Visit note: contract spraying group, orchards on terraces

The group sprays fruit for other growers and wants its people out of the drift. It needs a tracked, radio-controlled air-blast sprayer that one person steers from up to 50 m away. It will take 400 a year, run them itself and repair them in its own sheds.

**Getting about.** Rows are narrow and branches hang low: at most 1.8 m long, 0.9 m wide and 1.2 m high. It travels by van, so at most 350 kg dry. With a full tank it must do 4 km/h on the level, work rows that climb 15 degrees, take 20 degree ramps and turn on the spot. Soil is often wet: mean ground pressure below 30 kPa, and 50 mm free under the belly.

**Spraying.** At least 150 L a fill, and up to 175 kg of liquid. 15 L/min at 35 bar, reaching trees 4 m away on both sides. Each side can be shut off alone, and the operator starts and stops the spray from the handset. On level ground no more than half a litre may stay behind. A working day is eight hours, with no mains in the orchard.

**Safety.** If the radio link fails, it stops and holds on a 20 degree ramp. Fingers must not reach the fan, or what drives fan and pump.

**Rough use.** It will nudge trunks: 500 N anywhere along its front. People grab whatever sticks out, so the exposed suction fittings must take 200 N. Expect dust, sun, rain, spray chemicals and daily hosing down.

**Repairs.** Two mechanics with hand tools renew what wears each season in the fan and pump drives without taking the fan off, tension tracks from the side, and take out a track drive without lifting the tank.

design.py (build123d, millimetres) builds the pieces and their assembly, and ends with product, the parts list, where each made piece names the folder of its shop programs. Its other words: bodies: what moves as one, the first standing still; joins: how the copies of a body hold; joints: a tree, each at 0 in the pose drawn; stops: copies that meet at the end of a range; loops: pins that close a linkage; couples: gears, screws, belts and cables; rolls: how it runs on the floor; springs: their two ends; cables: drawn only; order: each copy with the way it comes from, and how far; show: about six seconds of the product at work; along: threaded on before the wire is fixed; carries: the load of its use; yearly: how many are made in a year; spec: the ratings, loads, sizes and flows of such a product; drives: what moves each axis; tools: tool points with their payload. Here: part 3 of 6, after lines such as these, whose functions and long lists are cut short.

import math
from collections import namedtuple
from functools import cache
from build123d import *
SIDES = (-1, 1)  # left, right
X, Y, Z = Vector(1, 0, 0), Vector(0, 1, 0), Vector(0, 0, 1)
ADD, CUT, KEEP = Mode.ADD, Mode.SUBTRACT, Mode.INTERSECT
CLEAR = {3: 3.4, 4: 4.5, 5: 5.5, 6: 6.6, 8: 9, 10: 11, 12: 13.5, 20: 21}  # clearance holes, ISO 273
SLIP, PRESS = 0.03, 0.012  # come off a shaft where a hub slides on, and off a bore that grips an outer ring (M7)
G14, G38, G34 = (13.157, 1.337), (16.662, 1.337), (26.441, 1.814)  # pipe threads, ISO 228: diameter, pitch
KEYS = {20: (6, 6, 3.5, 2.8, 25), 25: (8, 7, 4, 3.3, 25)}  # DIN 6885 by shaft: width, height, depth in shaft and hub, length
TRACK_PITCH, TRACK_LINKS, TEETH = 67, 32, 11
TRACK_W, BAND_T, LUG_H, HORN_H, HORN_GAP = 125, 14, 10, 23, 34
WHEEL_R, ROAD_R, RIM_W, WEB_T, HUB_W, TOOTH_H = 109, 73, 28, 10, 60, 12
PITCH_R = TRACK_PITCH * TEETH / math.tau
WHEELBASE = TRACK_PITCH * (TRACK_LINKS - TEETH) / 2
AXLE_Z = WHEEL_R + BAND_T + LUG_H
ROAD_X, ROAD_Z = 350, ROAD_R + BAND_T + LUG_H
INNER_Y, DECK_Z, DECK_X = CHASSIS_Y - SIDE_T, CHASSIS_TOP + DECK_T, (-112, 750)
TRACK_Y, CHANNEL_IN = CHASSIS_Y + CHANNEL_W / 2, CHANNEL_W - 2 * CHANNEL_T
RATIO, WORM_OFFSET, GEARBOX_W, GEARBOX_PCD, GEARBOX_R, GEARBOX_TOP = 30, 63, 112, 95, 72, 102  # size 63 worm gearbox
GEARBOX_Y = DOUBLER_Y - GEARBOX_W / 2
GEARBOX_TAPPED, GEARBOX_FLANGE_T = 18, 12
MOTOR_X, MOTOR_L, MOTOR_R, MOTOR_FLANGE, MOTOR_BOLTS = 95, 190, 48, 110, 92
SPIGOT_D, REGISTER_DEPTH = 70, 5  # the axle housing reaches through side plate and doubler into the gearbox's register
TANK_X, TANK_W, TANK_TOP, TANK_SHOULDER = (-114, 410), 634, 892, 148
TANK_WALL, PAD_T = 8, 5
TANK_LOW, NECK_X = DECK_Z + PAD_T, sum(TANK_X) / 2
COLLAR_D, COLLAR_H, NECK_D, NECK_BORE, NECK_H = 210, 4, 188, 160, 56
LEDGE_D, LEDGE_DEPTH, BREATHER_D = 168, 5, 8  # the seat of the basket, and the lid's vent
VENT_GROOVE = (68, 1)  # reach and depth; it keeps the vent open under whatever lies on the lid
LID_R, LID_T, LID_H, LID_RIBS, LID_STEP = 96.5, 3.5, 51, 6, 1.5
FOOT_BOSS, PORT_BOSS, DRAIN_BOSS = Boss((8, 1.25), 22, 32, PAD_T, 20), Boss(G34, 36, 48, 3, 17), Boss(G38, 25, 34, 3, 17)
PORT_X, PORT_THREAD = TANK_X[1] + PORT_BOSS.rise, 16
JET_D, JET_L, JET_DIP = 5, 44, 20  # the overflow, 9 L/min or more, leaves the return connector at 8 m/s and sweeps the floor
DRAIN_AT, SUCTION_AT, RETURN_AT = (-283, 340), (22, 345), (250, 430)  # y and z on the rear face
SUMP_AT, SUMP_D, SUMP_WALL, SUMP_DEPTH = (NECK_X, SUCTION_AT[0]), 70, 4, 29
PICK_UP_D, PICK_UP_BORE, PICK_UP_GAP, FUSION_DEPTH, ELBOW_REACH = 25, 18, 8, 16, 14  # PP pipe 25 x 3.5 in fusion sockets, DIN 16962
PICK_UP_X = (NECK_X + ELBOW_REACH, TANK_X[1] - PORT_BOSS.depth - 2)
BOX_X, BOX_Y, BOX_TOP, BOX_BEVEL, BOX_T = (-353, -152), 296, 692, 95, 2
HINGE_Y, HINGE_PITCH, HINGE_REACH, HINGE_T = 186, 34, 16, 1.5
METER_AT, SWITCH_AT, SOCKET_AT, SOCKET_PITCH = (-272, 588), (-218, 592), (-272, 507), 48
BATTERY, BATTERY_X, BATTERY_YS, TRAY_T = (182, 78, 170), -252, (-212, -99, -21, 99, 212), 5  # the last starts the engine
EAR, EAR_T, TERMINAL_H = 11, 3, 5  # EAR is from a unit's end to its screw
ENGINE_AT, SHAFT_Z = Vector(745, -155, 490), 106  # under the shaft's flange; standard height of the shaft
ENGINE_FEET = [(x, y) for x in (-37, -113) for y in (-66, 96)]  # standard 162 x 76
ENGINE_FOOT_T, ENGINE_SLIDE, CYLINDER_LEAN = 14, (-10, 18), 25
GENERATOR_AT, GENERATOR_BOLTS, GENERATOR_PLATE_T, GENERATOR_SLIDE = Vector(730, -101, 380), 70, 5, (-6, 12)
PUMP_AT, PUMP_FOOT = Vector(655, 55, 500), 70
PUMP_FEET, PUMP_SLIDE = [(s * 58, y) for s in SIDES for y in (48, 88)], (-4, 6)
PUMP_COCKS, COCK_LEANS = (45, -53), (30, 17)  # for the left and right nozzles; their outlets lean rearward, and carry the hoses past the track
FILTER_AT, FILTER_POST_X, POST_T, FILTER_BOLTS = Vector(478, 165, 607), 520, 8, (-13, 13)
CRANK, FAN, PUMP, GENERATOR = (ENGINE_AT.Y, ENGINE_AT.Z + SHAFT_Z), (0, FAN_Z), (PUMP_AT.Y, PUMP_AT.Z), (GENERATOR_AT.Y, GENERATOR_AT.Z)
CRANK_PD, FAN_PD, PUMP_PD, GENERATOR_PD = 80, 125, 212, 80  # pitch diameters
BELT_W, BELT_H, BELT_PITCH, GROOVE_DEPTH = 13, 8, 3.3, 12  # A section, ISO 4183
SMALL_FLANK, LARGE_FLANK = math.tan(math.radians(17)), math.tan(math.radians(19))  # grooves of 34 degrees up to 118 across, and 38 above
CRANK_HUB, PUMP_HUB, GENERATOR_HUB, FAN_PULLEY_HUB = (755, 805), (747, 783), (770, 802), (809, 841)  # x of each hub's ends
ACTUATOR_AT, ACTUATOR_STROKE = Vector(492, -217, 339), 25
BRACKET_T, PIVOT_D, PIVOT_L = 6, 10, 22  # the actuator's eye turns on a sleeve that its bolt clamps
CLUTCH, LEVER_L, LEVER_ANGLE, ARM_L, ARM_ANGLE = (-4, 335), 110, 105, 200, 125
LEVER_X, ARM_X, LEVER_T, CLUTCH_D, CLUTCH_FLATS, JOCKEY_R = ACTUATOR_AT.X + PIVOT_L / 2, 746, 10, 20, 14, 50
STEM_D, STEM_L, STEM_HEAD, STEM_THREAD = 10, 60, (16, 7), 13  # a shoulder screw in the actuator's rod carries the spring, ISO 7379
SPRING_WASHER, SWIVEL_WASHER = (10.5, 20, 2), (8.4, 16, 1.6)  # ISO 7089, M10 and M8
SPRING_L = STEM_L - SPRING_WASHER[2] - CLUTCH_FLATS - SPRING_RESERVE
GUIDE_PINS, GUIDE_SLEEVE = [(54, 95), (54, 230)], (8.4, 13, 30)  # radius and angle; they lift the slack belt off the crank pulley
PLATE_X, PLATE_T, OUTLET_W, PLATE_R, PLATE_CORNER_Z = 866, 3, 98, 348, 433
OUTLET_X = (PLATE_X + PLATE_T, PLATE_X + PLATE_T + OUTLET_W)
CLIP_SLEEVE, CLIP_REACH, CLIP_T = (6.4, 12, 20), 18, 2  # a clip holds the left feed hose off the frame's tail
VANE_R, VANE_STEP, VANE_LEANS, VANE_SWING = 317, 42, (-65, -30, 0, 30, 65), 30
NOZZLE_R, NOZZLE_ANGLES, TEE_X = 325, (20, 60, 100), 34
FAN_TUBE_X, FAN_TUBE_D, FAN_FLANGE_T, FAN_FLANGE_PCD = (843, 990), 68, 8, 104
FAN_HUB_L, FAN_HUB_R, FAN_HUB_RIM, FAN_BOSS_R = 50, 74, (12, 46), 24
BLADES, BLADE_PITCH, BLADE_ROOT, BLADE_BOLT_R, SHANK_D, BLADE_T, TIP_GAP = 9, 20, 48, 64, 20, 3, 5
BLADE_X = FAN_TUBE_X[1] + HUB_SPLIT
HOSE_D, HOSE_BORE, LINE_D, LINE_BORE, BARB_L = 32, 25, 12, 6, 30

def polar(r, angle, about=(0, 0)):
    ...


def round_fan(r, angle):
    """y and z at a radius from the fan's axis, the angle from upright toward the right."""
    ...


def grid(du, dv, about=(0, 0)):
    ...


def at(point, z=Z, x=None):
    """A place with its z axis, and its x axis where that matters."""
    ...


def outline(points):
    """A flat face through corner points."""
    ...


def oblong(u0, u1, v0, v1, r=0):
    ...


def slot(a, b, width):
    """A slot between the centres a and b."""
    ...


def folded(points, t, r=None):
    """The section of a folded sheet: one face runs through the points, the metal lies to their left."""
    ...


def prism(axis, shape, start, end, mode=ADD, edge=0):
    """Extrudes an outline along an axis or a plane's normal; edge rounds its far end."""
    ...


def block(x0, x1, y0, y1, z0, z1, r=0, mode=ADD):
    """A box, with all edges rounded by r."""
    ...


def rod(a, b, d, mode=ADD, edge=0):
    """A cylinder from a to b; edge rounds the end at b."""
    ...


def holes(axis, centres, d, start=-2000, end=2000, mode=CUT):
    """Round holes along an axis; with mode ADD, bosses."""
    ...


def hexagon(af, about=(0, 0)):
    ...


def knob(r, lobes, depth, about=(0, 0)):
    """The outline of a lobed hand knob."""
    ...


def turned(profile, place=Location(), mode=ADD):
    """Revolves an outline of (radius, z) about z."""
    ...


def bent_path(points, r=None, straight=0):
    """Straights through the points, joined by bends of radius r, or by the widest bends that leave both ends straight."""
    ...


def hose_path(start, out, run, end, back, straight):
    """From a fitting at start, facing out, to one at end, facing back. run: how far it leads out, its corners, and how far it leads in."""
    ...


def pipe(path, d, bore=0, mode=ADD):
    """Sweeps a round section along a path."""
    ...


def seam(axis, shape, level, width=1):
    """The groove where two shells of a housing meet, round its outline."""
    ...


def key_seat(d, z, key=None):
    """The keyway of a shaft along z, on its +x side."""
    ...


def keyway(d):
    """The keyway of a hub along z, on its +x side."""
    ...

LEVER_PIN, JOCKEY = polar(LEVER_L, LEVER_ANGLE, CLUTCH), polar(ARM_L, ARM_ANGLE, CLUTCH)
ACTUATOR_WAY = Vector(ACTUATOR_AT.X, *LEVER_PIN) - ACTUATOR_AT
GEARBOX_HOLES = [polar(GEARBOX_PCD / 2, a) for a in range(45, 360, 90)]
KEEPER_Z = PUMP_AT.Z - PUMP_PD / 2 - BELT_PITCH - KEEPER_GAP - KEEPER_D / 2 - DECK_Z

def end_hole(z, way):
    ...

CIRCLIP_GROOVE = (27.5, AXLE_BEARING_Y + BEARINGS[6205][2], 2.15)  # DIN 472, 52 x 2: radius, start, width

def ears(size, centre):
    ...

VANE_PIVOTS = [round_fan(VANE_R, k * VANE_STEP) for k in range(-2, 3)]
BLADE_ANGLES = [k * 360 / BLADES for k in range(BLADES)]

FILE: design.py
# Tracks, belts and gearmotors

def track_place(s):
    """A place on the track's pitch line, s along it from under the sprocket; z points out of the loop."""
    run, bend = WHEELBASE, math.pi * PITCH_R
    s %= 2 * (run + bend)
    for length, centre, first, straight in ((run, 0, -90, 1), (bend, run, -90, 0), (run, run, 90, -1), (bend, 0, 90, 0)):
        if s <= length + 1e-6:
            u, v = polar(1, first + (0 if straight else math.degrees(s / PITCH_R)))
            return at((centre + straight * s + u * PITCH_R, 0, v * PITCH_R), (u, 0, v), (-v, 0, u))
        s -= length


@cache
def make_track():
    inner, outer, edge = WHEEL_R - PITCH_R, WHEEL_R + BAND_T - PITCH_R, TRACK_W / 2
    with BuildPart() as lug:  # a forked tread lug
        prism("z", [(-5, 4), (5, 4), (7, 30), (24, edge), (11, edge), (0, 44), (-11, edge), (-24, edge), (-7, 30)], outer - 4, outer + LUG_H)
    with BuildPart() as horn:
        prism("y", [(-14, inner + 2), (-6, inner - HORN_H), (6, inner - HORN_H), (14, inner + 2)], HORN_GAP / 2, HORN_GAP / 2 + 22)
        prism("x", [(HORN_GAP / 2, inner + 2), (HORN_GAP / 2 + 2, inner - HORN_H), (HORN_GAP / 2 + 13, inner - HORN_H),
                    (HORN_GAP / 2 + 22, inner + 2)], -15, 15, KEEP)
    links = [k * TRACK_PITCH for k in range(TRACK_LINKS)]
    with BuildPart() as track:
        prism("y", slot((0, 0), (WHEELBASE, 0), 2 * (WHEEL_R + BAND_T)), -edge, edge)
        prism("y", slot((0, 0), (WHEELBASE, 0), 2 * WHEEL_R), -edge, edge, CUT)
        add([track_place(s + TRACK_PITCH * k / 2) * Rot(0, 0, 180 * k) * lug.part for s in links for k in (0, 1)]
            + [track_place(s + TRACK_PITCH / 2) * Rot(0, 0, 180 * k) * horn.part for s in links for k in (0, 1)])
        prism("y", slot((0, 0), (WHEELBASE, 0), 2 * AXLE_Z), -edge, edge, KEEP)
        add([track_place(s) * Solid.make_box(32, 28, 40, Plane((-16, -14, inner - 6))) for s in links], mode=CUT)  # the sprocket's teeth enter between the steel cores
    return track.part


def belt_path(wheels):
    """The pitch line round (centre, radius) wheels, anticlockwise; a negative radius presses on the belt's back."""
    runs = []
    for (a, ra), (b, rb) in zip(wheels, wheels[1:] + wheels[:1]):
        normal = math.degrees(math.atan2(b[1] - a[1], b[0] - a[0]) - math.acos((ra - rb) / math.dist(a, b)))
        runs.append((Vector(0, *polar(ra, normal, a)), Vector(0, *polar(rb, normal, b))))
    edges = []
    for (start, end), (following, _) in zip(runs, runs[1:] + runs[:1]):
        edges += [Edge.make_line(start, end), Edge.make_tangent_arc(end, end - start, following)]
    return edges


FAN_BELT = [(CRANK, CRANK_PD / 2), (FAN, FAN_PD / 2)]
GENERATOR_BELT = [(CRANK, CRANK_PD / 2), (GENERATOR, GENERATOR_PD / 2)]
PUMP_BELT = [(PUMP, PUMP_PD / 2), (CRANK, CRANK_PD / 2), (JOCKEY, -JOCKEY_R - BELT_PITCH)]


def make_belt(wheels):
    edges, low = belt_path(wheels), BELT_W / 2 - BELT_H * SMALL_FLANK  # as it is bent in the small grooves
    section = outline([(-BELT_W / 2, BELT_PITCH), (BELT_W / 2, BELT_PITCH), (low, BELT_PITCH - BELT_H), (-low, BELT_PITCH - BELT_H)])
    with BuildPart() as belt:
        add([Solid.sweep(Plane(e @ 0, X, e % 0) * section, Wire([e])) for e in edges])
    return belt.part


WORM_R, WORM_WHEEL_R, MOTOR_SHAFT_R, GEARBOX_WALL = 13, 49.5, 9.5, 8
ROTOR_END, BATH_R = MOTOR_X + MOTOR_L + 24, GEARBOX_R - GEARBOX_WALL


def motor_shaft(x0, x1, mode):
    """The motor's shaft with its flat."""
    r = MOTOR_SHAFT_R
    prism("x", Pos(0, WORM_OFFSET) * (outline(oblong(-2 * r, 2 * r, -2 * r, r - 1.5)) & Face(Wire.make_circle(r))), x0, x1, mode)


@cache
def make_gearbox_housing():
    """About the output shaft, which runs along y; the worm lies above it."""
    half, flange = GEARBOX_W / 2, MOTOR_FLANGE / 2
    with BuildPart() as housing:
        prism("y", oblong(-GEARBOX_R, GEARBOX_R, -GEARBOX_R, GEARBOX_TOP, 16), 6 - half, half - 6)
        holes("y", [(0, 0)], GEARBOX_PCD + 20, -half, half, ADD)
        for z in (-BATH_R, GEARBOX_TOP - GEARBOX_WALL):
            block(-BATH_R + 4, BATH_R - 4, -half + 2, half - 2, z - 3, z + 3)
        rod((BATH_R, 0, WORM_OFFSET), (MOTOR_X - GEARBOX_FLANGE_T, 0, WORM_OFFSET), 70)
        prism("x", oblong(-flange, flange, WORM_OFFSET - flange, WORM_OFFSET + flange, 10), MOTOR_X - GEARBOX_FLANGE_T, MOTOR_X)
        prism("y", oblong(-BATH_R, BATH_R, -BATH_R, GEARBOX_TOP - GEARBOX_WALL, 10), -24, 24, CUT)  # the oil bath
        holes("y", [(0, 0)], 40.1)
        rod((-BATH_R - 4, 0, WORM_OFFSET), (MOTOR_X, 0, WORM_OFFSET), 2 * WORM_R + 0.1, CUT)
        for s in SIDES:
            holes("y", [(0, 0)], SPIGOT_D, s * (half - REGISTER_DEPTH), s * half)
            holes("y", GEARBOX_HOLES, 8, s * (half - GEARBOX_TAPPED), s * half)
        holes("x", grid(MOTOR_BOLTS, MOTOR_BOLTS, (0, WORM_OFFSET)), 8, MOTOR_X - GEARBOX_FLANGE_T, MOTOR_X)
    return housing.part


def make_worm_wheel():
    with BuildPart() as wheel:
        turned([(12.5, -GEARBOX_W / 2), (20, -GEARBOX_W / 2), (20, -23.9), (24, -23.9), (24, -11), (WORM_WHEEL_R, -11), (WORM_WHEEL_R, 11), (24, 11),
                (24, 23.9), (20, 23.9), (20, GEARBOX_W / 2), (12.5, GEARBOX_W / 2)])
        keyway(25)
    return wheel.part


def make_worm():
    with BuildPart() as worm:
        rod((-BATH_R - 3.9, 0, WORM_OFFSET), (MOTOR_X - 2, 0, WORM_OFFSET), 2 * WORM_R)
        rod((BATH_R - 8, 0, WORM_OFFSET), (BATH_R - 0.1, 0, WORM_OFFSET), 2 * WORM_R + 6)  # its thrust bearing
        motor_shaft(MOTOR_X - 32, MOTOR_X, CUT)
    return worm.part


MOTOR_AXIS = at((MOTOR_X, 0, WORM_OFFSET), X, Y)


@cache
def make_motor_case():
    flange = MOTOR_FLANGE / 2
    with BuildPart() as case:
        turned(oblong(0, MOTOR_R, 0, MOTOR_L), MOTOR_AXIS)
        prism("x", oblong(-flange, flange, WORM_OFFSET - flange, WORM_OFFSET + flange, 10), MOTOR_X, MOTOR_X + 8)
        add([MOTOR_AXIS * Rot(0, 0, a) * Solid.make_box(7, 3, MOTOR_L - 36, Plane((MOTOR_R - 1, -1.5, 22))) for a in range(0, 360, 18)])
        turned(oblong(0, MOTOR_R - 4, 12, MOTOR_L - 12), MOTOR_AXIS, CUT)
        turned(oblong(0, 10.05, 0, MOTOR_L), MOTOR_AXIS, CUT)
        holes("x", grid(MOTOR_BOLTS, MOTOR_BOLTS, (0, WORM_OFFSET)), CLEAR[8])
    return case.part


def make_motor_stator():
    r, end = MOTOR_R - 4, MOTOR_L - 35
    with BuildPart() as stator:
        turned([(26, 35), (29, 35), (29, 20, 4), (r - 3, 20, 4), (r - 3, 35), (r, 35), (r, end), (r - 3, end), (r - 3, end + 15, 4), (29, end + 15, 4),
                (29, end), (26, end)], MOTOR_AXIS)
    return stator.part


def make_motor_rotor():
    with BuildPart() as rotor:
        turned([(0, 0), (10, 0), (10, 12.1), (12.5, 12.1), (12.5, 35), (25.4, 35), (25.4, MOTOR_L - 35), (12.5, MOTOR_L - 35), (12.5, MOTOR_L - 12.1),
                (10, MOTOR_L - 12.1), (10, MOTOR_L), (0, MOTOR_L)], MOTOR_AXIS)
        motor_shaft(MOTOR_X - 30, ROTOR_END, ADD)
    return rotor.part


def make_brake_body():
    with BuildPart() as brake:
        turned([(36, MOTOR_L), (43.5, MOTOR_L), (43.5, MOTOR_L + 36, -1), (14, MOTOR_L + 36), (14, MOTOR_L + 6.2), (36, MOTOR_L + 6.2)], MOTOR_AXIS)
    return brake.part


def make_brake_disc():
    with BuildPart() as disc:
        turned([(0, MOTOR_L + 0.1), (32, MOTOR_L + 0.1), (32, MOTOR_L + 6.1), (12, MOTOR_L + 6.1), (12, MOTOR_L + 18), (0, MOTOR_L + 18)], MOTOR_AXIS)
        motor_shaft(MOTOR_X, ROTOR_END, CUT)
    return disc.part


# Engine: its feet lie on z = 0, the shaft's flange on x = 0

CYLINDER = Plane((-118, 0, SHAFT_Z), X, (0, *polar(1, CYLINDER_LEAN)))
CRANKCASE = [(-92, 20, 8), (108, 20, 8), (108, 170, 30), (40, 226, 30), (-95, 222, 25), (-126, 170, 25), (-126, 62, 20)]
CLEANER_PLAN = [(-294, 154, 14), (-102, 150, 14), (-56, 196, 14), (-56, 246, 14), (-294, 246, 14)]
FUEL_SEAM = [(-258, -190, 12), (-126, -190, 12), (-95, -142, 12), (-95, 102, 25), (-289, 102, 25), (-289, -142, 12)]
FUEL_PLAN = [(-241, -172, 10), (-143, -172, 10), (-110, -132, 10), (-110, 96, 34), (-274, 96, 34), (-274, -132, 10)]
MUFFLER, FUEL_CAP, STARTER, SOLENOID, KEY_SWITCH = (-43, 358), (-195, -31), (-167, 178), (-184, 106), (-224, 188)
GUIDE_HOLES, GUIDE_TAPPED = [polar(r, a, (0, SHAFT_Z)) for r, a in GUIDE_PINS], 18
PLUG_CAP = [Vector(-139, 226, 264), Vector(-139, 236, 310)]


def clear_of(*others):
    add([make() for make in others], mode=CUT)


def make_output_shaft(start, hub):
    """A keyed 20 mm shaft along z for a pulley's hub, with M8 in its end."""
    with BuildPart() as shaft:
        turned([(0, start), (12.5, start), (12.5, hub[0]), (10 - SLIP / 2, hub[0]), (10 - SLIP / 2, hub[1] - 1, -0.7), (0, hub[1] - 1)])
        key_seat(20, sum(hub) / 2)
        end_hole(hub[1] - 1, -1)
    return shaft.part


@cache
def make_engine_block():
    with BuildPart() as engine:
        prism("x", CRANKCASE, -160, -12, edge=6)
        seam("x", CRANKCASE, -33)
        prism("z", oblong(-130, -20, -84, 112, 8), 0, 24)
        rod((-14, 0, SHAFT_Z), (0, 0, SHAFT_Z), 124, edge=3)
        for y, z in ((-108, 204), (-122, 66), (-20, 224), (100, 60), (100, 170)):  # the cover's bolts
            rod((-60, y, z), (-12, y, z), 22)
            prism("x", hexagon(12, (y, z)), -12, -5)
        for x in range(-150, -60, 18):
            block(x, x + 4, -100, 30, 210, 232)
        prism(CYLINDER, oblong(-40, 40, -42, 42, 20), 80, 280)
        for s in range(122, 262, 12):  # cooling fins
            prism(CYLINDER, oblong(-56, 58, -54, 54, 12), s, s + 4)
        prism(CYLINDER, oblong(-52, 52, -54, 54, 12), 262, 280)
        prism("x", slot(STARTER, (-110, 165), 68), -158, -102)  # the starter's nose
        prism("x", slot(SOLENOID, (STARTER[0], 150), 24), -130, -118)
        for y in (-60, 30):  # posts for the fuel tank
            rod((-135, y, 215), (-135, y, 250), 24)
        rod((-50, 60, 200), (-50, 60, 279), 30)  # exhaust pipe
        rod((-140, 0, SHAFT_Z), (0, 0, SHAFT_Z), 25.1, CUT)
        for x, y in ENGINE_FEET:  # room for the nuts
            block(x - 13, x + 13, y - math.copysign(13, y), y + math.copysign(40, y), ENGINE_FOOT_T, ENGINE_FOOT_T + 26, mode=CUT)
        holes("z", ENGINE_FEET, CLEAR[8], 0, ENGINE_FOOT_T)
        holes("x", GUIDE_HOLES, 8, -GUIDE_TAPPED, 0)
    return engine.part


@cache
def make_engine_shroud():
    """Fan cover with the recoil starter."""
    with BuildPart() as shroud:
        prism("x", [(-124, 2, 60), (100, 2, 50), (130, 110, 30), (196, 140, 15), (160, 238, 15), (-124, 232, 100)], -160, -252, edge=14)
        centre = at((-252, 0, SHAFT_Z), -X, Z)
        turned([(0, 0), (102, 0), (102, 8), (94, 8), (86, 48, 12), (45, 52), (0, 52)], centre)
        add([centre * Rot(0, 0, a) * Solid.make_box(14, 9, 26, Plane((82, -4.5, 15))) for a in range(10, 360, 20)], mode=CUT)  # air slots
        for a in (10, 130, 250):
            prism("x", hexagon(10, polar(96, 180 - a, (0, SHAFT_Z))), -266, -259)
        rod((-284, -55, 165), (-284, -112, 222), 20)
        rod((-284, -146, 200), (-284, -92, 254), 24, edge=8)  # starter grip
        clear_of(make_engine_block)
    return shroud.part


@cache
def make_fuel_tank():
    with BuildPart() as tank:
        prism("z", FUEL_PLAN, 312, 372, edge=9)
        prism("x", [(-200, 335), (-110, 380), (-200, 380)], -300, -90, CUT)
        prism("z", FUEL_PLAN, 312, 250, edge=9)
        prism("z", FUEL_SEAM, 309, 315)
        for x in (-236, -194, -152):
            block(x - 14, x + 14, 42, 84, 362, 376, 4)
        prism("z", [(-225, -112, 6), (-165, -112, 6), (-158, -30, 6), (-232, -30, 6)], 360, 372)
        for x in (-224, -160):
            prism("z", hexagon(11, (x, -181)), 315, 322)
        prism("x", folded([(-186, 309), (-186, 286), (-240, 286)], 3), -236, -152)  # carries the key box
        clear_of(make_engine_block, make_engine_shroud)
    return tank.part


def make_fuel_cap():
    with BuildPart() as cap:
        rod((*FUEL_CAP, 372), (*FUEL_CAP, 378), 62)
        prism("z", knob(43, 10, 3, FUEL_CAP), 378, 392)
        rod((*FUEL_CAP, 390), (*FUEL_CAP, 396), 66, edge=3)
        for r in (14, 24):
            turned(oblong(r, r + 1.5, 395, 396), Pos(FUEL_CAP), CUT)
    return cap.part


@cache
def make_air_cleaner():
    with BuildPart() as cleaner:
        prism("z", CLEANER_PLAN, 278, 360, edge=8)
        seam("z", CLEANER_PLAN, 292)
        prism("z", [(-268, 174, 14), (-130, 174, 8), (-98, 206, 8), (-104, 228, 8), (-268, 228, 14)], 358, 363)
        for x in (-227, -154):
            rod((x, 200, 360), (x, 200, 368), 22)
            prism("z", knob(21, 6, 4, (x, 200)), 368, 378)
            holes("z", [(x, 200)], 26, 376, 378)
        block(-292, -232, 172, 246, 172, 290, 10)
        prism("y", slot((-272, 205), (-258, 205), 20), 243, 246, CUT)  # its bolt lies in a recess
        prism("y", hexagon(10, (-258, 205)), 243, 250)
        prism("y", slot((-139, 270), (-139, 312), 38), 222, 250, CUT)  # room for the spark plug's cap
        clear_of(make_engine_block, make_engine_shroud)
    return cleaner.part


def make_plug_cap():
    with BuildPart() as cap:
        rod(*PLUG_CAP, 18, edge=4)
        rod(PLUG_CAP[1] - (0, 3, 12), PLUG_CAP[1] + (0, 12, -12), 11)
        clear_of(make_engine_block, make_air_cleaner, make_rocker_cover)
    return cap.part


def make_carburettor():
    with BuildPart() as carburettor:
        rod((-236, 208, 206), (-170, 208, 206), 40)
        rod((-205, 212, 215), (-205, 212, 158), 44, edge=6)
        block(-222, -188, 192, 232, 215, 240, 3)
        clear_of(make_engine_block, make_engine_shroud, make_air_cleaner)
    return carburettor.part


@cache
def make_muffler():
    (x, z), r, left, right = MUFFLER, 39, -149, 143
    shield = [(x - r + 3, z), (x + r - 3, z), (x + r - 3, z + r - 3, r - 4), (x - r + 3, z + r - 3, r - 4)]  # it stands off the can
    with BuildPart() as muffler:
        prism("y", [(x - r, 279, 4), (x + r, 279, 4), (x + r, z + r, r - 1), (x - r, z + r, r - 1)], left, right)
        prism("y", shield, left, left + 12, CUT)
        prism("y", [(x - r + 2, z - 13), (x + r - 2, z - 13), (x + r - 2, z + 28, 34), (x - r + 2, z + 28, 34)], left + 2, left + 12)
        with BuildPart(mode=Mode.PRIVATE) as vent:
            prism("y", [polar(reach, a, MUFFLER) for reach, a in ((33, 15), (44, 15), (50, 45), (44, 82), (33, 82), (34, 48))], -3.5, 3.5)
        add([vent.part.moved(Pos(0, y, 0)) for y in range(-122, 130, 20)], mode=CUT)
        for y in range(-120, 130, 40):
            block(x + r - 4, x + r, y, y + 7, 300, 345, mode=CUT)
        for y in range(-132, -70, 16):
            prism("x", slot((y, 288), (y, 308), 6), x - r, x - r + 3, CUT)
        for y in (-100, 110):
            prism("x", hexagon(10, (y, 330)), x - r - 5, x - r + 1)
        for y in (-96, 24):
            prism("x", hexagon(10, (y, 324)), x + r - 1, x + r + 4)
        prism("y", shield, right - 6, right, CUT)
        prism("y", oblong(x - 23, x + 23, z - 29, z - 1, 6), right - 6, right + 6)  # the exhaust's deflector
        prism("y", oblong(x - 21, x + 21, z - 27, z - 3, 4), right - 4, right + 6, CUT)
    return muffler.part


def make_rocker_cover():
    with BuildPart() as cover:
        prism(CYLINDER, oblong(-50, 50, -54, 54, 12), 280, 284)
        prism(CYLINDER, [(-34, -46, 16), (34, -46, 16), (46, 42, 16), (-46, 42, 16)], 284, 308, edge=8)
        for a in (30, 150, 270):
            prism(CYLINDER, slot((0, -4), polar(26, a, (0, -4)), 7), 305, 309, CUT)
        for u, v in grid(84, 94):
            prism(CYLINDER, hexagon(10, (u, v)), 284, 291)
    return cover.part


def make_starter():
    with BuildPart() as starter:
        rod((-102, *STARTER), (-78, *STARTER), 68)
        rod((-84, *STARTER), (-14, *STARTER), 64, edge=5)
        turned(oblong(31, 33, -24, -23), at((0, *STARTER), X), CUT)  # the seam of its end cap
        rod((-15, *STARTER), (-6, *STARTER), 22, edge=2)
        for s in SIDES:
            prism("x", hexagon(8, (STARTER[0], STARTER[1] + 21 * s)), -15, -9)
        clear_of(make_engine_block)
    return starter.part


def make_solenoid():
    with BuildPart() as solenoid:
        rod((-118, *SOLENOID), (-77, *SOLENOID), 38, edge=2)
        for s in SIDES:
            rod((-78, SOLENOID[0], SOLENOID[1] + 9 * s), (-62, SOLENOID[0], SOLENOID[1] + 9 * s), 7)
    return solenoid.part


def make_dipstick():
    with BuildPart() as dipstick:
        rod((-32, -120, 80), (-28, -138, 88), 26)
        prism(Plane((-26, -146, 91), (0.6, 0, -0.8), (0.8, 0, 0.6)), oblong(-16, 16, -14, 14, 9), -3, 3)
        clear_of(make_engine_block)
    return dipstick.part


@cache
def make_key_box():
    with BuildPart() as box:
        block(-239, -166, -247, -198, 97, 283, 7)
        block(-232, -215, -249, -196, 99, 283, 2)
        prism("x", hexagon(10, (-222, 190)), -167, -161)
    return box.part


def make_ignition_key():
    y, z = KEY_SWITCH
    with BuildPart() as key:
        rod((-239, y, z), (-249, y, z), 26, edge=3)
        prism("y", oblong(-274, -248, z - 12, z + 12, 6), y - 2, y + 2)
        with Locations(Location((-268, y, z - 18), (90, 0, 0))):
            Torus(11, 1.2)
        prism("y", [(-278, z - 28, 3), (-260, z - 28, 3), (-260, z - 46, 3), (-266, z - 48), (-266, z - 72), (-272, z - 72), (-272, z - 48),
                    (-278, z - 46, 3)], y - 1.5, y + 1.5)
    return key.part


def make_generator():
    """Its face lies on z = 0."""
    with BuildPart() as generator:
        turned([(0, 0), (62, 0, -3), (62, -24), (58, -24), (58, -140), (62, -140), (62, -168, -6), (0, -168)])
        add([Rot(0, 0, a) * Solid.make_box(6, 4, 116, Plane((57, -2, -140))) for a in range(0, 360, 20)])
        rod((0, 0, -150), (0, 0, 0), 25.1, CUT)
        holes("z", grid(GENERATOR_BOLTS, GENERATOR_BOLTS), 8, -18, 0)
    return generator.part


# Pump: about its crankshaft, the plungers point to +y

HEAD_Y, SUCTION_Z, DELIVERY_Z, REGULATOR_X, CHAMBER_X, GAUGE_X = 166, -17, 46, 68, -8, -72
OVERFLOW, INTAKE = Vector(127, HEAD_Y, 88), Vector(2, 246, SUCTION_Z)  # the corners of the two elbows
COCK_Y, COCK_L, COCK_SOCKET = 213, 48, 16
COCKS = [(Vector(x, COCK_Y, DELIVERY_Z), (-Z).rotate(Axis.Y, -lean)) for x, lean in zip(PUMP_COCKS, COCK_LEANS)]  # middle, and the outlet's way
PLUNGERS, SUCTION_COVER = (-34, 0, 34), oblong(-85, 85, SUCTION_Z - 20, SUCTION_Z + 22, 19)


def make_pump_case():
    with BuildPart() as case:
        prism("x", oblong(-58, 70, -54, 54, 30), -45, 45)
        for x in range(-42, 43, 14):
            prism("x", oblong(-63, 60, -56, 60, 34), x - 2, x + 2)
        rod((-58, 0, 0), (58, 0, 0), 72)
        prism("z", oblong(-70, 70, 36, 108, 8), -PUMP_FOOT, 12 - PUMP_FOOT)
        block(-40, 40, 36, 108, -60, -20)
        holes("y", [(x, 0) for x in PLUNGERS], 30, 60, 126, ADD)
        block(-62, 62, 124, 136, -30, 30, 3)
        rod((-20, 30, 50), (-20, 30, 70), 22, edge=3)  # oil filler
        rod((-50, 0, 0), (58, 0, 0), 25.1, CUT)
        holes("z", PUMP_FEET, CLEAR[8], -PUMP_FOOT, 12 - PUMP_FOOT)
    return case.part


def make_pump_head():
    with BuildPart() as head:
        prism("y", SUCTION_COVER, 136, 194, edge=8)
        seam("y", SUCTION_COVER, 184)
        prism("y", oblong(-87, 87, SUCTION_Z - 22, SUCTION_Z + 24, 21), 176, 181)  # the flange that the cover seats on
        block(-84, 84, 144, 192, DELIVERY_Z - 16, DELIVERY_Z + 16, 7)
        holes("z", [(x, HEAD_Y) for x in PLUNGERS], 32, 0, DELIVERY_Z, ADD)
        for x in (-66, 66):
            prism("y", hexagon(15, (x, SUCTION_Z)), 193, 202)
        prism("x", hexagon(27, (HEAD_Y, DELIVERY_Z)), -97, -83)
        rod((REGULATOR_X, HEAD_Y, 50), (REGULATOR_X, HEAD_Y, 108), 36)
        rod((REGULATOR_X, HEAD_Y, OVERFLOW.Z), (98, HEAD_Y, OVERFLOW.Z), 30)
        for y in (HEAD_Y - 20, HEAD_Y + 20):  # the regulator's bolts
            rod((REGULATOR_X, y, 70), (REGULATOR_X, y, 108), 12)
            prism("z", hexagon(9, (REGULATOR_X, y)), 108, 113)
        rod((CHAMBER_X, HEAD_Y, 50), (CHAMBER_X, HEAD_Y, 72), 32)
        rod((GAUGE_X, HEAD_Y + 10, 50), (GAUGE_X, HEAD_Y + 10, 76), 14)
        for cock, way in COCKS:
            rod((cock.X, 190, DELIVERY_Z), cock + Y * 12, 19, edge=2)
            rod(cock, cock + Z * 14, 16)
            rod(cock, cock + way * COCK_L, 17)
            prism(Plane(cock, Y, way), hexagon(19), 16, 26)
        # galleries, valve bores and ports
        rod((-60, HEAD_Y, SUCTION_Z), (60, HEAD_Y, SUCTION_Z), 20, CUT)
        rod((-70, HEAD_Y, DELIVERY_Z), (74, HEAD_Y, DELIVERY_Z), 14, CUT)
        holes("z", [(x, HEAD_Y) for x in PLUNGERS], 12, SUCTION_Z, DELIVERY_Z)
        rod((INTAKE.X, HEAD_Y, SUCTION_Z), (INTAKE.X, 200, SUCTION_Z), 18, CUT)
        rod((REGULATOR_X, HEAD_Y, DELIVERY_Z), (REGULATOR_X, HEAD_Y, 100), 10, CUT)
        rod((REGULATOR_X, HEAD_Y, OVERFLOW.Z), (98, HEAD_Y, OVERFLOW.Z), 18, CUT)
        for cock, way in COCKS:
            rod((cock.X, HEAD_Y, DELIVERY_Z), cock + Y * 4, 7, CUT)
            rod(cock, cock + way * COCK_L, LINE_BORE, CUT)
            rod(cock + way * (COCK_L - COCK_SOCKET), cock + way * COCK_L, LINE_D, CUT)
    return head.part


def make_air_chamber():
    with BuildPart() as chamber:
        turned([(0, 72), (38, 72, 6), (38, 216, 24), (0, 216)], Pos(CHAMBER_X, HEAD_Y))
    return chamber.part


def make_regulator_stem():
    with BuildPart() as stem:
        turned([(0, 108), (14, 108), (14, 176, 3), (6, 176), (6, 198), (0, 198)], Pos(REGULATOR_X, HEAD_Y))
        for s in SIDES:
            block(REGULATOR_X + 13 * s, REGULATOR_X + 19 * s, HEAD_Y - 6, HEAD_Y + 6, 108, 182)
            rod((REGULATOR_X, HEAD_Y, 120), (REGULATOR_X + 25 * s, HEAD_Y, 120), 9, edge=2)  # the yoke's pivot
    return stem.part


def make_release_lever():  # it lets the pressure off for starting; its swing is left out
    with BuildPart() as lever:
        prism("x", slot((HEAD_Y, 156), (HEAD_Y - 4, 184), 16), REGULATOR_X - 23, REGULATOR_X - 19)
    return lever.part


def make_regulator_knob():
    with BuildPart() as grip:
        rod((REGULATOR_X, HEAD_Y, 198), (REGULATOR_X, HEAD_Y, 210), 40)
        prism("z", knob(31, 6, 5, (REGULATOR_X, HEAD_Y)), 208, 224)
    return grip.part


GAUGE = at((GAUGE_X, HEAD_Y + 10, 101), (0, 0.9, 0.44), X)


def make_gauge():
    with BuildPart() as gauge:
        turned([(0, -12), (25, -12, 3), (25, 8), (27, 8), (27, 14, 1.5), (23, 14), (23, 10), (0, 10)], GAUGE)
        rod((GAUGE_X, HEAD_Y + 10, 76), (GAUGE_X, HEAD_Y + 10, 90), 14)
        block(GAUGE_X - 30, GAUGE_X + 30, HEAD_Y - 30, HEAD_Y + 50, 60, 76, mode=CUT)
    return gauge.part


def make_gauge_dial():
    with BuildPart() as dial:
        turned(oblong(0, 23, 10, 11), GAUGE)
        add([GAUGE * Rot(0, 0, a) * Solid.make_box(5, 0.8, 1, Plane((16, -0.4, 10.7))) for a in range(135, 406, 27)], mode=CUT)
        prism(Plane(GAUGE), [(-14, 14), (2, -4), (4, -2)], 11, 12)
    return dial.part


def make_cock_lever():
    with BuildPart() as lever:
        prism("z", [(-36, -5, 4), (7, -7, 6), (7, 7, 6), (-36, 5, 4)], 0, 6)
    return lever.part


def make_elbow(reach, drop):
    """A 3/4 inch elbow that comes in along -z to its corner, and leaves along x in a barb."""
    with BuildPart() as fitting:
        path = bent_path([(0, 0, reach), (0, 0, 0), (drop, 0, 0)], 20)
        pipe(path, 34, 18)
        turned(oblong(9, 19.5, reach - 8, reach))
        turned([(9, drop - 8), (19.5, drop - 8), (19.5, drop), (HOSE_BORE / 2, drop), (HOSE_BORE / 2, drop + BARB_L, -1), (9, drop + BARB_L)],
               at((0, 0, 0), X))
    return fitting.part


INTAKE_ELBOW, OVERFLOW_ELBOW = (INTAKE.Y - 194, 42), (OVERFLOW.X - 98, 44)


@cache
def make_hose_clamp():
    with BuildPart() as clamp:
        turned(oblong(HOSE_D / 2, HOSE_D / 2 + 1, -6, 6))
        block(HOSE_D / 2 + 0.5, HOSE_D / 2 + 9, -9, 9, -5, 5, 2)
        rod((HOSE_D / 2 + 5, -16, 0), (HOSE_D / 2 + 5, 18, 0), 6)
    return clamp.part


FILTER_PORT = 46


def make_filter_head():
    with BuildPart() as head:
        turned([(0, 24), (37, 24, 8), (37, -26), (41, -26), (41, -52), (0, -52)])
        holes("y", [(0, 0)], 36, -FILTER_PORT, FILTER_PORT, ADD)
        holes("y", [(0, 0)], HOSE_BORE, -FILTER_PORT - BARB_L, FILTER_PORT + BARB_L, ADD)
        block(20, FILTER_POST_X - FILTER_AT.X, -22, 22, -12, 12)
        rod((0, 0, -52), (0, 0, 14), 44, CUT)
        holes("y", [(0, 0)], 18)
        holes("x", [(y, 0) for y in FILTER_BOLTS], 6, FILTER_POST_X - FILTER_AT.X - 14, 50)
    return head.part


def make_filter_bowl():
    with BuildPart() as bowl:
        turned([(29, -52), (32, -52), (29, -178, 12), (0, -178), (0, -175), (26, -175, 9)])
    return bowl.part


# Tank fittings: the face that they seat on lies on z = 0

def tank_boss(thread, af):
    rod((0, 0, -PORT_THREAD), (0, 0, 0), thread[0])
    prism("z", hexagon(af), 0, 10)


def make_tank_connector():
    """Inside the tank it ends in the agitator's jet, which dips toward -y."""
    tip = -PORT_THREAD - JET_L
    throat = Vector(0, 0, tip + 12)
    with BuildPart() as connector:
        tank_boss(G34, 36)
        turned([(0, tip), (10, tip, -1), (11.5, -PORT_THREAD), (HOSE_BORE / 2, -PORT_THREAD), (HOSE_BORE / 2, 10 + BARB_L, -1), (0, 10 + BARB_L)])
        turned([(0, throat.Z - 2), (4, throat.Z - 2), (9, -PORT_THREAD), (9, 10 + BARB_L), (0, 10 + BARB_L)], mode=CUT)
        rod(throat, throat + (0, *polar(20, -90 - JET_DIP)), JET_D, CUT)
    return connector.part


SHUT_OFF_OUT, SHUT_OFF_UP, PLUG_D, PORT_D = 32, 28, 28, 18
PLUG_AT = Vector(0, 0, SHUT_OFF_OUT)


def make_shut_off_valve():
    """An angle valve: it comes out of the tank along z, and leaves along x in a barb."""
    with BuildPart() as valve:
        tank_boss(G34, 36)
        holes("y", [(0, SHUT_OFF_OUT)], PLUG_D + 12, -20, 20, ADD)
        rod((0, 0, 9), PLUG_AT, HOSE_D)
        rod(PLUG_AT, PLUG_AT + X * SHUT_OFF_UP, HOSE_D)
        rod(PLUG_AT, PLUG_AT + X * (SHUT_OFF_UP + BARB_L), HOSE_BORE)
        holes("y", [(0, SHUT_OFF_OUT)], PLUG_D + 0.05, -16, 16)
        holes("y", [(0, SHUT_OFF_OUT)], 12.05, -20, 0)
        for end in ((0, 0, -PORT_THREAD), PLUG_AT + X * (SHUT_OFF_UP + BARB_L)):
            rod(PLUG_AT, end, PORT_D, CUT)
    return valve.part


def make_shut_off_handle():
    """With the plug that it turns, open."""
    with BuildPart() as handle:
        holes("y", [(0, SHUT_OFF_OUT)], PLUG_D, -15.95, 15.95, ADD)
        holes("y", [(0, SHUT_OFF_OUT)], 12, -24, 0, ADD)
        prism("y", slot((-18, SHUT_OFF_OUT), (18, SHUT_OFF_OUT), 14), -22, -34, edge=2)
        pipe(bent_path([PLUG_AT - Z * PLUG_D, PLUG_AT, PLUG_AT + X * PLUG_D], PORT_D / 2 + 0.5), PORT_D, mode=CUT)
    return handle.part


DRAIN_BALL = 19


def make_drain_valve():
    with BuildPart() as valve:
        tank_boss(G38, 22)
        turned([(0, 10), (12, 10), (12, 30, 3), (8, 30), (8, 48), (0, 48)])
        rod((0, 0, DRAIN_BALL), (20, 0, DRAIN_BALL), 16)
        rod((-8, 0, DRAIN_BALL), (20, 0, DRAIN_BALL), 12.05, CUT)
        holes("z", [(0, 0)], 8)
    return valve.part


def make_drain_lever():
    """With the plug that it turns, shut."""
    with BuildPart() as lever:
        prism("x", [(-9, DRAIN_BALL - 9, 6), (28, DRAIN_BALL - 8, 4), (28, DRAIN_BALL + 8, 4), (-9, DRAIN_BALL + 9, 6)], 20.1, 27)
        rod((-7.95, 0, DRAIN_BALL), (21, 0, DRAIN_BALL), 12)
        holes("y", [(0, DRAIN_BALL)], 8)
    return lever.part


def make_weld_boss(boss, blind=False):
    """The tank's outside lies on z = 0."""
    with BuildPart() as fitting:
        turned([(0, boss.rise), (boss.flange / 2, boss.rise, -1), (boss.flange / 2, 0), (boss.hole / 2, 0), (boss.hole / 2, -boss.depth, -1),
                (0, -boss.depth)])
        holes("z", [(0, 0)], boss.thread[0], 4 * blind - boss.depth, boss.rise)
    return fitting.part


def make_suction_boss():
    """A port boss with a socket for the pick-up pipe on its inner end."""
    stop = PICK_UP_X[1] - TANK_X[1]
    with BuildPart() as boss:
        add(make_weld_boss(PORT_BOSS))
        turned([(PICK_UP_BORE / 2, -PORT_BOSS.depth), (PORT_BOSS.hole / 2 - 1, -PORT_BOSS.depth), (PORT_BOSS.hole / 2 - 1, stop - FUSION_DEPTH),
                (PICK_UP_D / 2, stop - FUSION_DEPTH, -1), (PICK_UP_D / 2, stop), (PICK_UP_BORE / 2, stop)])
    return boss.part


def make_pick_up_elbow():
    """About its corner: the socket faces +x, and the spigot dips into the sump."""
    mouth = TANK_LOW + TANK_WALL - SUMP_DEPTH + PICK_UP_GAP - SUCTION_AT[1]
    with BuildPart() as elbow:
        pipe(bent_path([(ELBOW_REACH, 0, 0), (0, 0, 0), (0, 0, mouth)], ELBOW_REACH - 1), PICK_UP_D, PICK_UP_BORE)
        turned([(PICK_UP_BORE / 2, ELBOW_REACH - 1), (17, ELBOW_REACH - 1, 2), (17, ELBOW_REACH + FUSION_DEPTH),
                (PICK_UP_D / 2, ELBOW_REACH + FUSION_DEPTH, -1), (PICK_UP_D / 2, ELBOW_REACH), (PICK_UP_BORE / 2, ELBOW_REACH)], at((0, 0, 0), X))
    return elbow.part


def make_sump():
    """The tank's underside lies on z = 0; its rim is flush with the top of the floor."""
    r, low = SUMP_D / 2, TANK_WALL - SUMP_DEPTH
    with BuildPart() as sump:
        turned([(0, low), (r - SUMP_WALL, low, 6), (r - SUMP_WALL, TANK_WALL, -2), (r, TANK_WALL, -0.5), (r, 0), (r + 8, 0), (r + 8, -3, -1), (r, -3),
                (r, low - SUMP_WALL, 10), (0, low - SUMP_WALL)])
    return sump.part


def make_filler_basket():
    r, rim = NECK_BORE / 2 - 1, LEDGE_D / 2 - 0.5
    with BuildPart() as basket:
        turned([(rim, 2), (rim, 0), (r, 0), (68, -150), (0, -150), (0, -148), (66, -148), (r - 2, 2)])
        add([Rot(0, 0, a) * Solid.make_box(30, 3, 110, Plane((55, -1.5, -152))) for a in range(0, 360, 20)], mode=CUT)
    return basket.part

def make_breather():
    """It is open both ways: air passes its bore and four cross holes, from which a skirt keeps the splashes."""
    r, top = BREATHER_D / 2, LID_T - VENT_GROOVE[1]
    with BuildPart() as breather:
        turned([(r - 1.5, top), (r, top, -0.5), (r, -12), (0, -12), (0, -8), (r - 1.5, -8)])
        for axis in "xy":
            holes(axis, [(0, -6.2)], 3)
        turned([(r - 1, 0), (r + 6, 0), (r + 6, -18), (r + 4.5, -18), (r + 4, -2), (r - 1, -2)])
    return breather.part


# Nozzles: x along the machine from the ring plate's front, z out from the fan's axis

NOZZLE_X = -28
TEE_RUN, TEE_SOCKET = 28, 14


@cache
def make_nozzle_body():
    with BuildPart() as nozzle:
        prism("x", hexagon(21), -9, 0)
        turned([(0, -48), (9, -48, -1), (9, -43), (11.5, -43, 2), (11.5, -13, 2), (8, -13), (8, 0), (G14[0] / 2, 0), (G14[0] / 2, 21), (0, 21)],
               at((0, 0, 0), X))
        rod((NOZZLE_X, 0, 0), (NOZZLE_X, 0, 24), 17)
        rod((-36, 0, 0), (-42, 0, -38), 13, edge=2)  # its shut-off stem
        rod((-32, 0, 0), (21, 0, 0), LINE_BORE, CUT)
        rod((NOZZLE_X, 0, 0), (NOZZLE_X, 0, 24), 5, CUT)
    return nozzle.part


def make_nozzle_cap():
    with BuildPart() as cap:
        turned([(2.5, 24), (11, 24), (11, 26), (12, 26), (12, 34), (10.5, 36), (8, 36), (8, 34.5), (0.5, 34.5), (0.5, 32), (2.5, 32)],
               Pos(NOZZLE_X, 0))
    return cap.part


def make_nozzle_nut():
    with BuildPart() as nut:
        prism("x", hexagon(19), PLATE_T, PLATE_T + 6)
        holes("x", [(0, 0)], G14[0])
    return nut.part


def make_hose_fitting(ends):
    """Screws on a nozzle; each end is a ferrule along y."""
    with BuildPart() as fitting:
        prism("x", hexagon(17), 11, 23)
        rod((22, 0, 0), (TEE_X, 0, 0), 13)
        rod((TEE_X, -8, 0), (TEE_X, 8, 0), 15)
        for s in ends:
            rod((TEE_X, 8 * s, 0), (TEE_X, TEE_RUN * s, 0), 17, edge=1.5)
        for s in ends:
            rod((TEE_X, -3.5 * s, 0), (TEE_X, TEE_RUN * s, 0), LINE_BORE, CUT)
            rod((TEE_X, TEE_SOCKET * s, 0), (TEE_X, TEE_RUN * s, 0), LINE_D, CUT)
        rod((11, 0, 0), (22, 0, 0), G14[0], CUT)
        rod((11, 0, 0), (TEE_X, 0, 0), LINE_BORE - 1, CUT)
    return fitting.part


def nozzle_place(angle):
    return at((OUTLET_X[1], *round_fan(NOZZLE_R, angle)), (0, *polar(1, 90 - angle)), X)


@cache
def make_link_hose():
    """From one nozzle's fitting to the next."""
    step = NOZZLE_ANGLES[1] - NOZZLE_ANGLES[0]
    following = nozzle_place(0).inverse() * nozzle_place(step)
    meet = NOZZLE_R * math.tan(math.radians(step / 2))
    with BuildPart() as hose:
        pipe(bent_path([(TEE_X, TEE_SOCKET, 0), (TEE_X, meet, 0), (following * Pos(TEE_X, -TEE_SOCKET, 0)).position],
                       (meet - TEE_RUN - 2) / math.tan(math.radians(step / 2))), LINE_D, LINE_BORE)
    return hose.part


def make_feed_hose(side, runs, *clips):
    """From its cock, through its clips toward -y, to the lowest tee."""
    (cock, way), last = COCKS[side > 0], nozzle_place(side * NOZZLE_ANGLES[-1])
    held = [(PUMP_AT + cock + way * (COCK_L - COCK_SOCKET), way), *[(clip, -Y) for clip in clips],
            ((last * Pos(TEE_X, side * TEE_SOCKET, 0)).position, Plane(last).y_dir * -side)]
    with BuildPart() as hose:
        pipe(Wire([edge for (a, u), (b, v), run in zip(held, held[1:], runs) for edge in hose_path(a, u, run, b, -v, 22).edges()]), LINE_D, LINE_BORE)
    return hose.part


CLIP_R = LINE_D / 2 + 3


def make_feed_clip():
    """About its bolt, with its legs on z = 0; the hose runs along x."""
    with BuildPart() as clip:
        prism("z", [(-7.5, -CLIP_REACH), (7.5, -CLIP_REACH), (7.5, 7.5, 6), (-7.5, 7.5, 6)], 0, CLIP_T)
        holes("x", [(-CLIP_REACH, CLIP_R)], 2 * CLIP_R + 1, -8.5, 8.5, ADD)
        holes("x", [(-CLIP_REACH, CLIP_R)], LINE_D)
        holes("z", [(0, 0)], CLEAR[6])
    return clip.part


HOSE_ENDS = {  # where each large hose begins and ends, and the way its barbs point
    "tank": (Vector(PORT_X + SHUT_OFF_OUT, SUCTION_AT[0], SUCTION_AT[1] + SHUT_OFF_UP), Z, FILTER_AT - Y * FILTER_PORT, -Y),
    "suction": (FILTER_AT + Y * FILTER_PORT, Y, PUMP_AT + INTAKE - X * INTAKE_ELBOW[1], -X),
    "return": (PUMP_AT + OVERFLOW - Z * OVERFLOW_ELBOW[1], -Z, Vector(PORT_X + 10, *RETURN_AT), X)}


def make_large_hose(name, run):
    start, out, end, back = HOSE_ENDS[name]
    with BuildPart() as hose:
        pipe(hose_path(start, out, run, end, back, BARB_L + 2), HOSE_D, HOSE_BORE)
    return hose.part


# Actuator: its rear pin lies along x, the rod points along z

ACTUATOR_L = ACTUATOR_WAY.length  # to the swivel
ROD_END = ACTUATOR_L - CLUTCH_FLATS / 2 - SPRING_WASHER[2] - SPRING_L
GEAR_CASE = [(-20, 19, 5), (-20, -58, 19), (20, -58, 19), (20, 19, 5)]


def make_actuator():
    with BuildPart() as actuator:
        prism("x", slot((0, 0), (0, 20), 20), -10, 10)
        prism("z", GEAR_CASE, 17, 46)
        seam("z", GEAR_CASE, 24)
        for x, y in ((0, -52), (-14, 13), (14, 13)):  # the end cap's screws
            rod((x, y, 17), (x, y, 15), 6, edge=1)
        rod((0, -38, 46), (0, -38, 112), 36, edge=3)
        prism("z", oblong(-15, 15, -16, 16, 8), 46, ROD_END - ACTUATOR_STROKE - 4)
        holes("z", [(0, 0)], 20.1, 60, ACTUATOR_L)
        holes("x", [(0, 0)], PIVOT_D + 0.2)
    return actuator.part


def make_actuator_rod():
    with BuildPart() as ram:
        rod((0, 0, 60 + ACTUATOR_STROKE), (0, 0, ROD_END), 20)
        holes("z", [(0, 0)], 8, ROD_END - STEM_THREAD - 2, ROD_END)
    return ram.part


# Electrics: each unit stands on z = 0

def terminals(size):
    return [(size.length * ((k + 0.5) / size.terminals - 0.5), size.width / 2 - 9 if size.fins else 0) for k in range(size.terminals)]


def socket_row(size):
    for x, y in terminals(size):
        prism("z", [(x - 7, y - 6), (x + 7, y - 6), (x + 7, y + 6, -3), (x - 7, y + 6, -3)], size.height, size.height + TERMINAL_H)


def make_socket_strip(size):
    """The plastic sockets of a unit with a metal case."""
    with BuildPart() as strip:
        block(2 - size.length / 2, size.length / 2 - 2, size.width / 2 - 17, size.width / 2 - 1, size.height - 6, size.height)
        socket_row(size)
    return strip.part


def make_unit(size):
    """A unit with two ears: a finned metal case, or a plastic one with a row of keyed sockets."""
    length, width, height, _, fins = size
    with BuildPart() as unit:
        block(-length / 2, length / 2, -width / 2, width / 2, 0, height)
        prism("z", oblong(-length / 2 - EAR - 7, length / 2 + EAR + 7, -11, 11, 5), 0, EAR_T)
        for k in range(fins):
            y = (width - 18) * (k + 0.7) / (fins + 0.4) - width / 2
            block(-length / 2, length / 2, y - 2.5, y + 2.5, height - 7, height, mode=CUT)
        if fins:
            add(make_socket_strip(size), mode=CUT)
        else:
            socket_row(size)
        holes("z", ears(size, (0, 0)), CLEAR[5])
    return unit.part


POLE_X, POLE_Y, POLE_D, POLE_H = 12 - BATTERY[0] / 2, 24, 14, 8  # both poles lie at the front, under the open lid


@cache
def make_battery():
    length, width, height = BATTERY
    with BuildPart() as battery:
        prism("z", oblong(-length / 2, length / 2, -width / 2, width / 2, 4), 0, height)
        holes("z", [(POLE_X, s * POLE_Y) for s in SIDES], POLE_D, height, height + POLE_H, ADD)
    return battery.part


SENSOR_STUD, SENSOR_PLUG = 20, 40


def make_battery_sensor():
    """It is clamped round the pack's minus pole; all returns end on its stud."""
    with BuildPart() as sensor:
        prism("z", slot((0, 0), (SENSOR_PLUG, 0), POLE_D + 8), 0, POLE_H - 2)
        holes("z", [(SENSOR_STUD, 0), (SENSOR_PLUG, 0)], 10, 0, POLE_H, ADD)
        holes("z", [(0, 0)], POLE_D)
    return sensor.part


def make_voltmeter():
    with BuildPart() as meter:
        turned([(0, 3), (20, 3), (20, 4), (24, 4, 1), (24, 0), (19.9, 0), (19.9, -BOX_T), (21, -BOX_T - 0.2), (19.5, -8), (19.5, -26), (0, -26)])
    return meter.part


def make_terminal():
    """A solder cup on the back of the meter or the socket."""
    with BuildPart() as terminal:
        rod((0, 0, 0), (0, 0, -TERMINAL_H), 4)
    return terminal.part


def make_main_switch():
    with BuildPart() as switch:
        turned([(6, 22), (15, 22), (15, 12), (18, 10), (18, 0), (11, 0), (11, -16), (0, -16), (0, 8), (6, 8)])
    return switch.part


def make_switch_knob():
    with BuildPart() as grip:
        rod((0, 0, 8.1), (0, 0, 23), 11.9)
        prism("z", slot((-9, 6), (9, -6), 8), 22.1, 34)
    return grip.part


def make_contact_block():
    with BuildPart() as contacts:
        block(-17, 17, -20, 20, -52, -BOX_T, 2)
        holes("z", [(0, 0)], 22, -18, 0)
    return contacts.part


def make_switch_bezel():
    with BuildPart() as bezel:
        turned(oblong(15, 17.5, 15, 22))
    return bezel.part


def make_charging_socket():
    with BuildPart() as socket:
        prism("z", [(-36, 0, 6), (-14, -19, 8), (14, -19, 8), (36, 0, 6), (14, 19, 8), (-14, 19, 8)], 0, 3)
        block(-13.5, 13.5, -10, 10, -24, 0)
        prism("z", oblong(-16, 16, -14, 14, 5), 3, 8, edge=2)  # its flap
        rod((-12, 15, 7), (12, 15, 7), 8)
        holes("z", [(s * SOCKET_PITCH / 2, 0) for s in SIDES], CLEAR[4])
    return socket.part


def hinge_leaf(knuckles, sink):
    """Its pin lies along y; the leaf runs along -x, sink under the pin."""
    with BuildPart() as leaf:
        block(-HINGE_REACH - 9, -3.2, -26, 26, -sink, HINGE_T - sink)
        for y0, y1 in knuckles:
            holes("y", [(0, 0)], 6, y0, y1, ADD)
            block(-4, 0, y0, y1, -sink, HINGE_T - sink)
        holes("z", [(-HINGE_REACH, s * HINGE_PITCH / 2) for s in SIDES], CLEAR[4])
    return leaf.part


def make_hinge_fixed():
    with BuildPart() as leaf:
        add(hinge_leaf([(-26, -10), (10, 26)], 3))
        holes("y", [(0, 0)], 3, -26, 26, ADD)
    return leaf.part


def make_hinge_moving():
    with BuildPart() as leaf:
        add(hinge_leaf([(-9.9, 9.9)], 3))
        holes("y", [(0, 0)], 3.1)
    return leaf.part


# Handset: it lies on its back, its aerial end toward +x

STICKS, HANDSET_H = [(20, s * 57) for s in SIDES], 57


HANDSET_PLAN = [(-86, -88, 12), (52, -88, 14), (90, -48, 14), (90, 48, 14), (52, 88, 14), (-86, 88, 12)]


@cache
def make_handset():
    with BuildPart() as case:
        prism("z", HANDSET_PLAN, 30, HANDSET_H, edge=9)
        prism("z", HANDSET_PLAN, 30, 8, edge=6)
        seam("z", HANDSET_PLAN, 22, 0.6)
        prism("z", oblong(-70, 70, -60, 60, 20), 0, 9)  # battery door
        block(80, 101, -28, 28, 20, 48, 7)
        prism("x", oblong(-19, 19, 29, 39, 3), 100, 101, CUT)
        for s in SIDES:
            for x in (-70, -59, -48):  # grip flutes
                prism("y", slot((x, 28), (x, 43), 7), s * 87.3, s * 88, CUT)
            block(14, 26, s * 17, s * 22, HANDSET_H - 2, HANDSET_H + 3, 1)  # trims
            block(-24, -19, s * 51, s * 63, HANDSET_H - 2, HANDSET_H + 3, 1)
        block(-18, -6, -6, 6, HANDSET_H - 2, HANDSET_H + 4, 1.5)  # power switch
        prism("y", slot((8, HANDSET_H), (8, HANDSET_H + 6), 11), -1.5, 1.5)  # the eye for a neck strap
        holes("y", [(8, HANDSET_H + 6)], 6, -1.5, 1.5)
        prism("z", oblong(-80, -26, -62, 62, 8), HANDSET_H - 2, HANDSET_H + 4, edge=2)
        for x, y in STICKS:
            prism("z", [(x - 37, y - 30, 12), (x + 31, y - 30, 24), (x + 31, y + 30, 24), (x - 37, y + 30, 12)], HANDSET_H - 8, HANDSET_H + 4)
            turned([(0, HANDSET_H - 10), (26, HANDSET_H - 10), (28.5, HANDSET_H + 4), (0, HANDSET_H + 4)], Pos(x, y), CUT)
            block(-92, -78, y * 1.2 - 4, y * 1.2 + 4, 0.5, HANDSET_H - 4, 2)
        prism("z", oblong(-72, -36, -34, 34, 2), HANDSET_H + 3, HANDSET_H + 4, CUT)
        holes("y", [(-34, 24)], 11, -88, -76)
        for x in (-68, -54, -40):
            holes("z", [(x, s * 48) for s in SIDES], 10, HANDSET_H + 4, HANDSET_H + 5.5, ADD)
    return case.part


def make_handset_screen():
    with BuildPart() as screen:
        prism("z", oblong(-72, -36, -34, 34, 2), 0, 1)
    return screen.part


def make_handset_gimbal():
    with BuildPart() as gimbal:
        turned([(0, 0), (26, 0), (26, 3), (12, 6), (0, 6)])
    return gimbal.part


def make_handset_stick():
    with BuildPart() as stick:
        turned([(0, 0), (2, 0), (2, 12), (4, 12), (4, 30), (5, 30), (5, 36, 1), (0, 36)])
    return stick.part


def make_handset_knob():
    with BuildPart() as dial:
        turned([(0, 0), (6, 0), (5.5, 16, 1), (0, 16)])
    return dial.part


def make_handset_toggle():
    with BuildPart() as toggle:
        turned([(0, 0), (5, 0), (5, 4), (1.5, 4), (2.2, 22, 1), (0, 22)])
    return toggle.part


def make_handset_handle():
    with BuildPart() as handle:
        pipe(bent_path([(70, -54, 17), (116, -54, 5), (116, 54, 5), (70, 54, 17)], 9), 5)
        clear_of(make_handset)
    return handle.part


# Places

def on_x(x, y, z, way=1):
    return at((x, y, z), X * way, Y)


def on_y(x, y, z, way=1):
    return at((x, y, z), Y * way, -Z)


def on_z(x, y, z, way=1):
    return at((x, y, z), Z * way, X)


def up(place, z):
    return place * Pos(0, 0, z)


def down(place, z):
    """At a height on a place, facing the other way."""
    return place * Pos(0, 0, z) * Rot(180, 0, 0)


def keyed(axis, d, z):
    return axis * at((d / 2 - KEYS[d][2], 0, z), X, Z)


AXLES = [on_y(0, 0, AXLE_Z, s) for s in SIDES]
GEARBOXES = [Pos(0, s * GEARBOX_Y, AXLE_Z) for s in SIDES]
ROAD_WHEELS = [on_y(ROAD_X, s * TRACK_Y, ROAD_Z, s) for s in SIDES]
IDLERS = [on_y(WHEELBASE, s * TRACK_Y, AXLE_Z, s) for s in SIDES]
WHEELS = ROAD_WHEELS + IDLERS
CRANK_AXIS, FAN_AXIS, PUMP_AXIS, GENERATOR_AXIS, CLUTCH_AXIS, JOCKEY_AXIS = [on_x(0, *c) for c in (CRANK, FAN, PUMP, GENERATOR, CLUTCH, JOCKEY)]
PULLEY_KEYS = [(CRANK_AXIS, sum(CRANK_HUB) / 2), (PUMP_AXIS, sum(PUMP_HUB) / 2), (GENERATOR_AXIS, sum(GENERATOR_HUB) / 2)]
END_WASHERS = [up(CRANK_AXIS, CRANK_HUB[1]), up(PUMP_AXIS, PUMP_HUB[1]), up(GENERATOR_AXIS, GENERATOR_HUB[1]), down(FAN_AXIS, FAN_PULLEY_HUB[0]),
               up(FAN_AXIS, FAN_TUBE_X[1] + FAN_HUB_L)]
HUB_RINGS = [up(p, CIRCLIP_GROOVE[1]) for p in AXLES] + [up(FAN_AXIS, FAN_PULLEY_HUB[1]), up(FAN_AXIS, FAN_TUBE_X[1])]
CLUTCH_WASHERS = [down(CLUTCH_AXIS, LEVER_X), up(CLUTCH_AXIS, ARM_X + LEVER_T)]
ENGINE, PUMP_PLACE, ACTUATOR = Pos(ENGINE_AT), Pos(PUMP_AT), at(ACTUATOR_AT, ACTUATOR_WAY, X)
GUIDES = [ENGINE * on_x(0, y, z) for y, z in GUIDE_HOLES] + [on_x(DECK_X[1], PUMP_AT.Y, DECK_Z + KEEPER_Z)]  # two at the crank, and the finger
VANES = [at((sum(OUTLET_X) / 2, *pivot), (0, *polar(1, -lean)), (0, *polar(1, 90 - lean))) for pivot, lean in zip(VANE_PIVOTS, VANE_LEANS)]
BLADE_PLACES = [up(FAN_AXIS, BLADE_X) * Rot(0, 0, a) * Rot(180 + BLADE_PITCH, 0, 0) for a in BLADE_ANGLES]
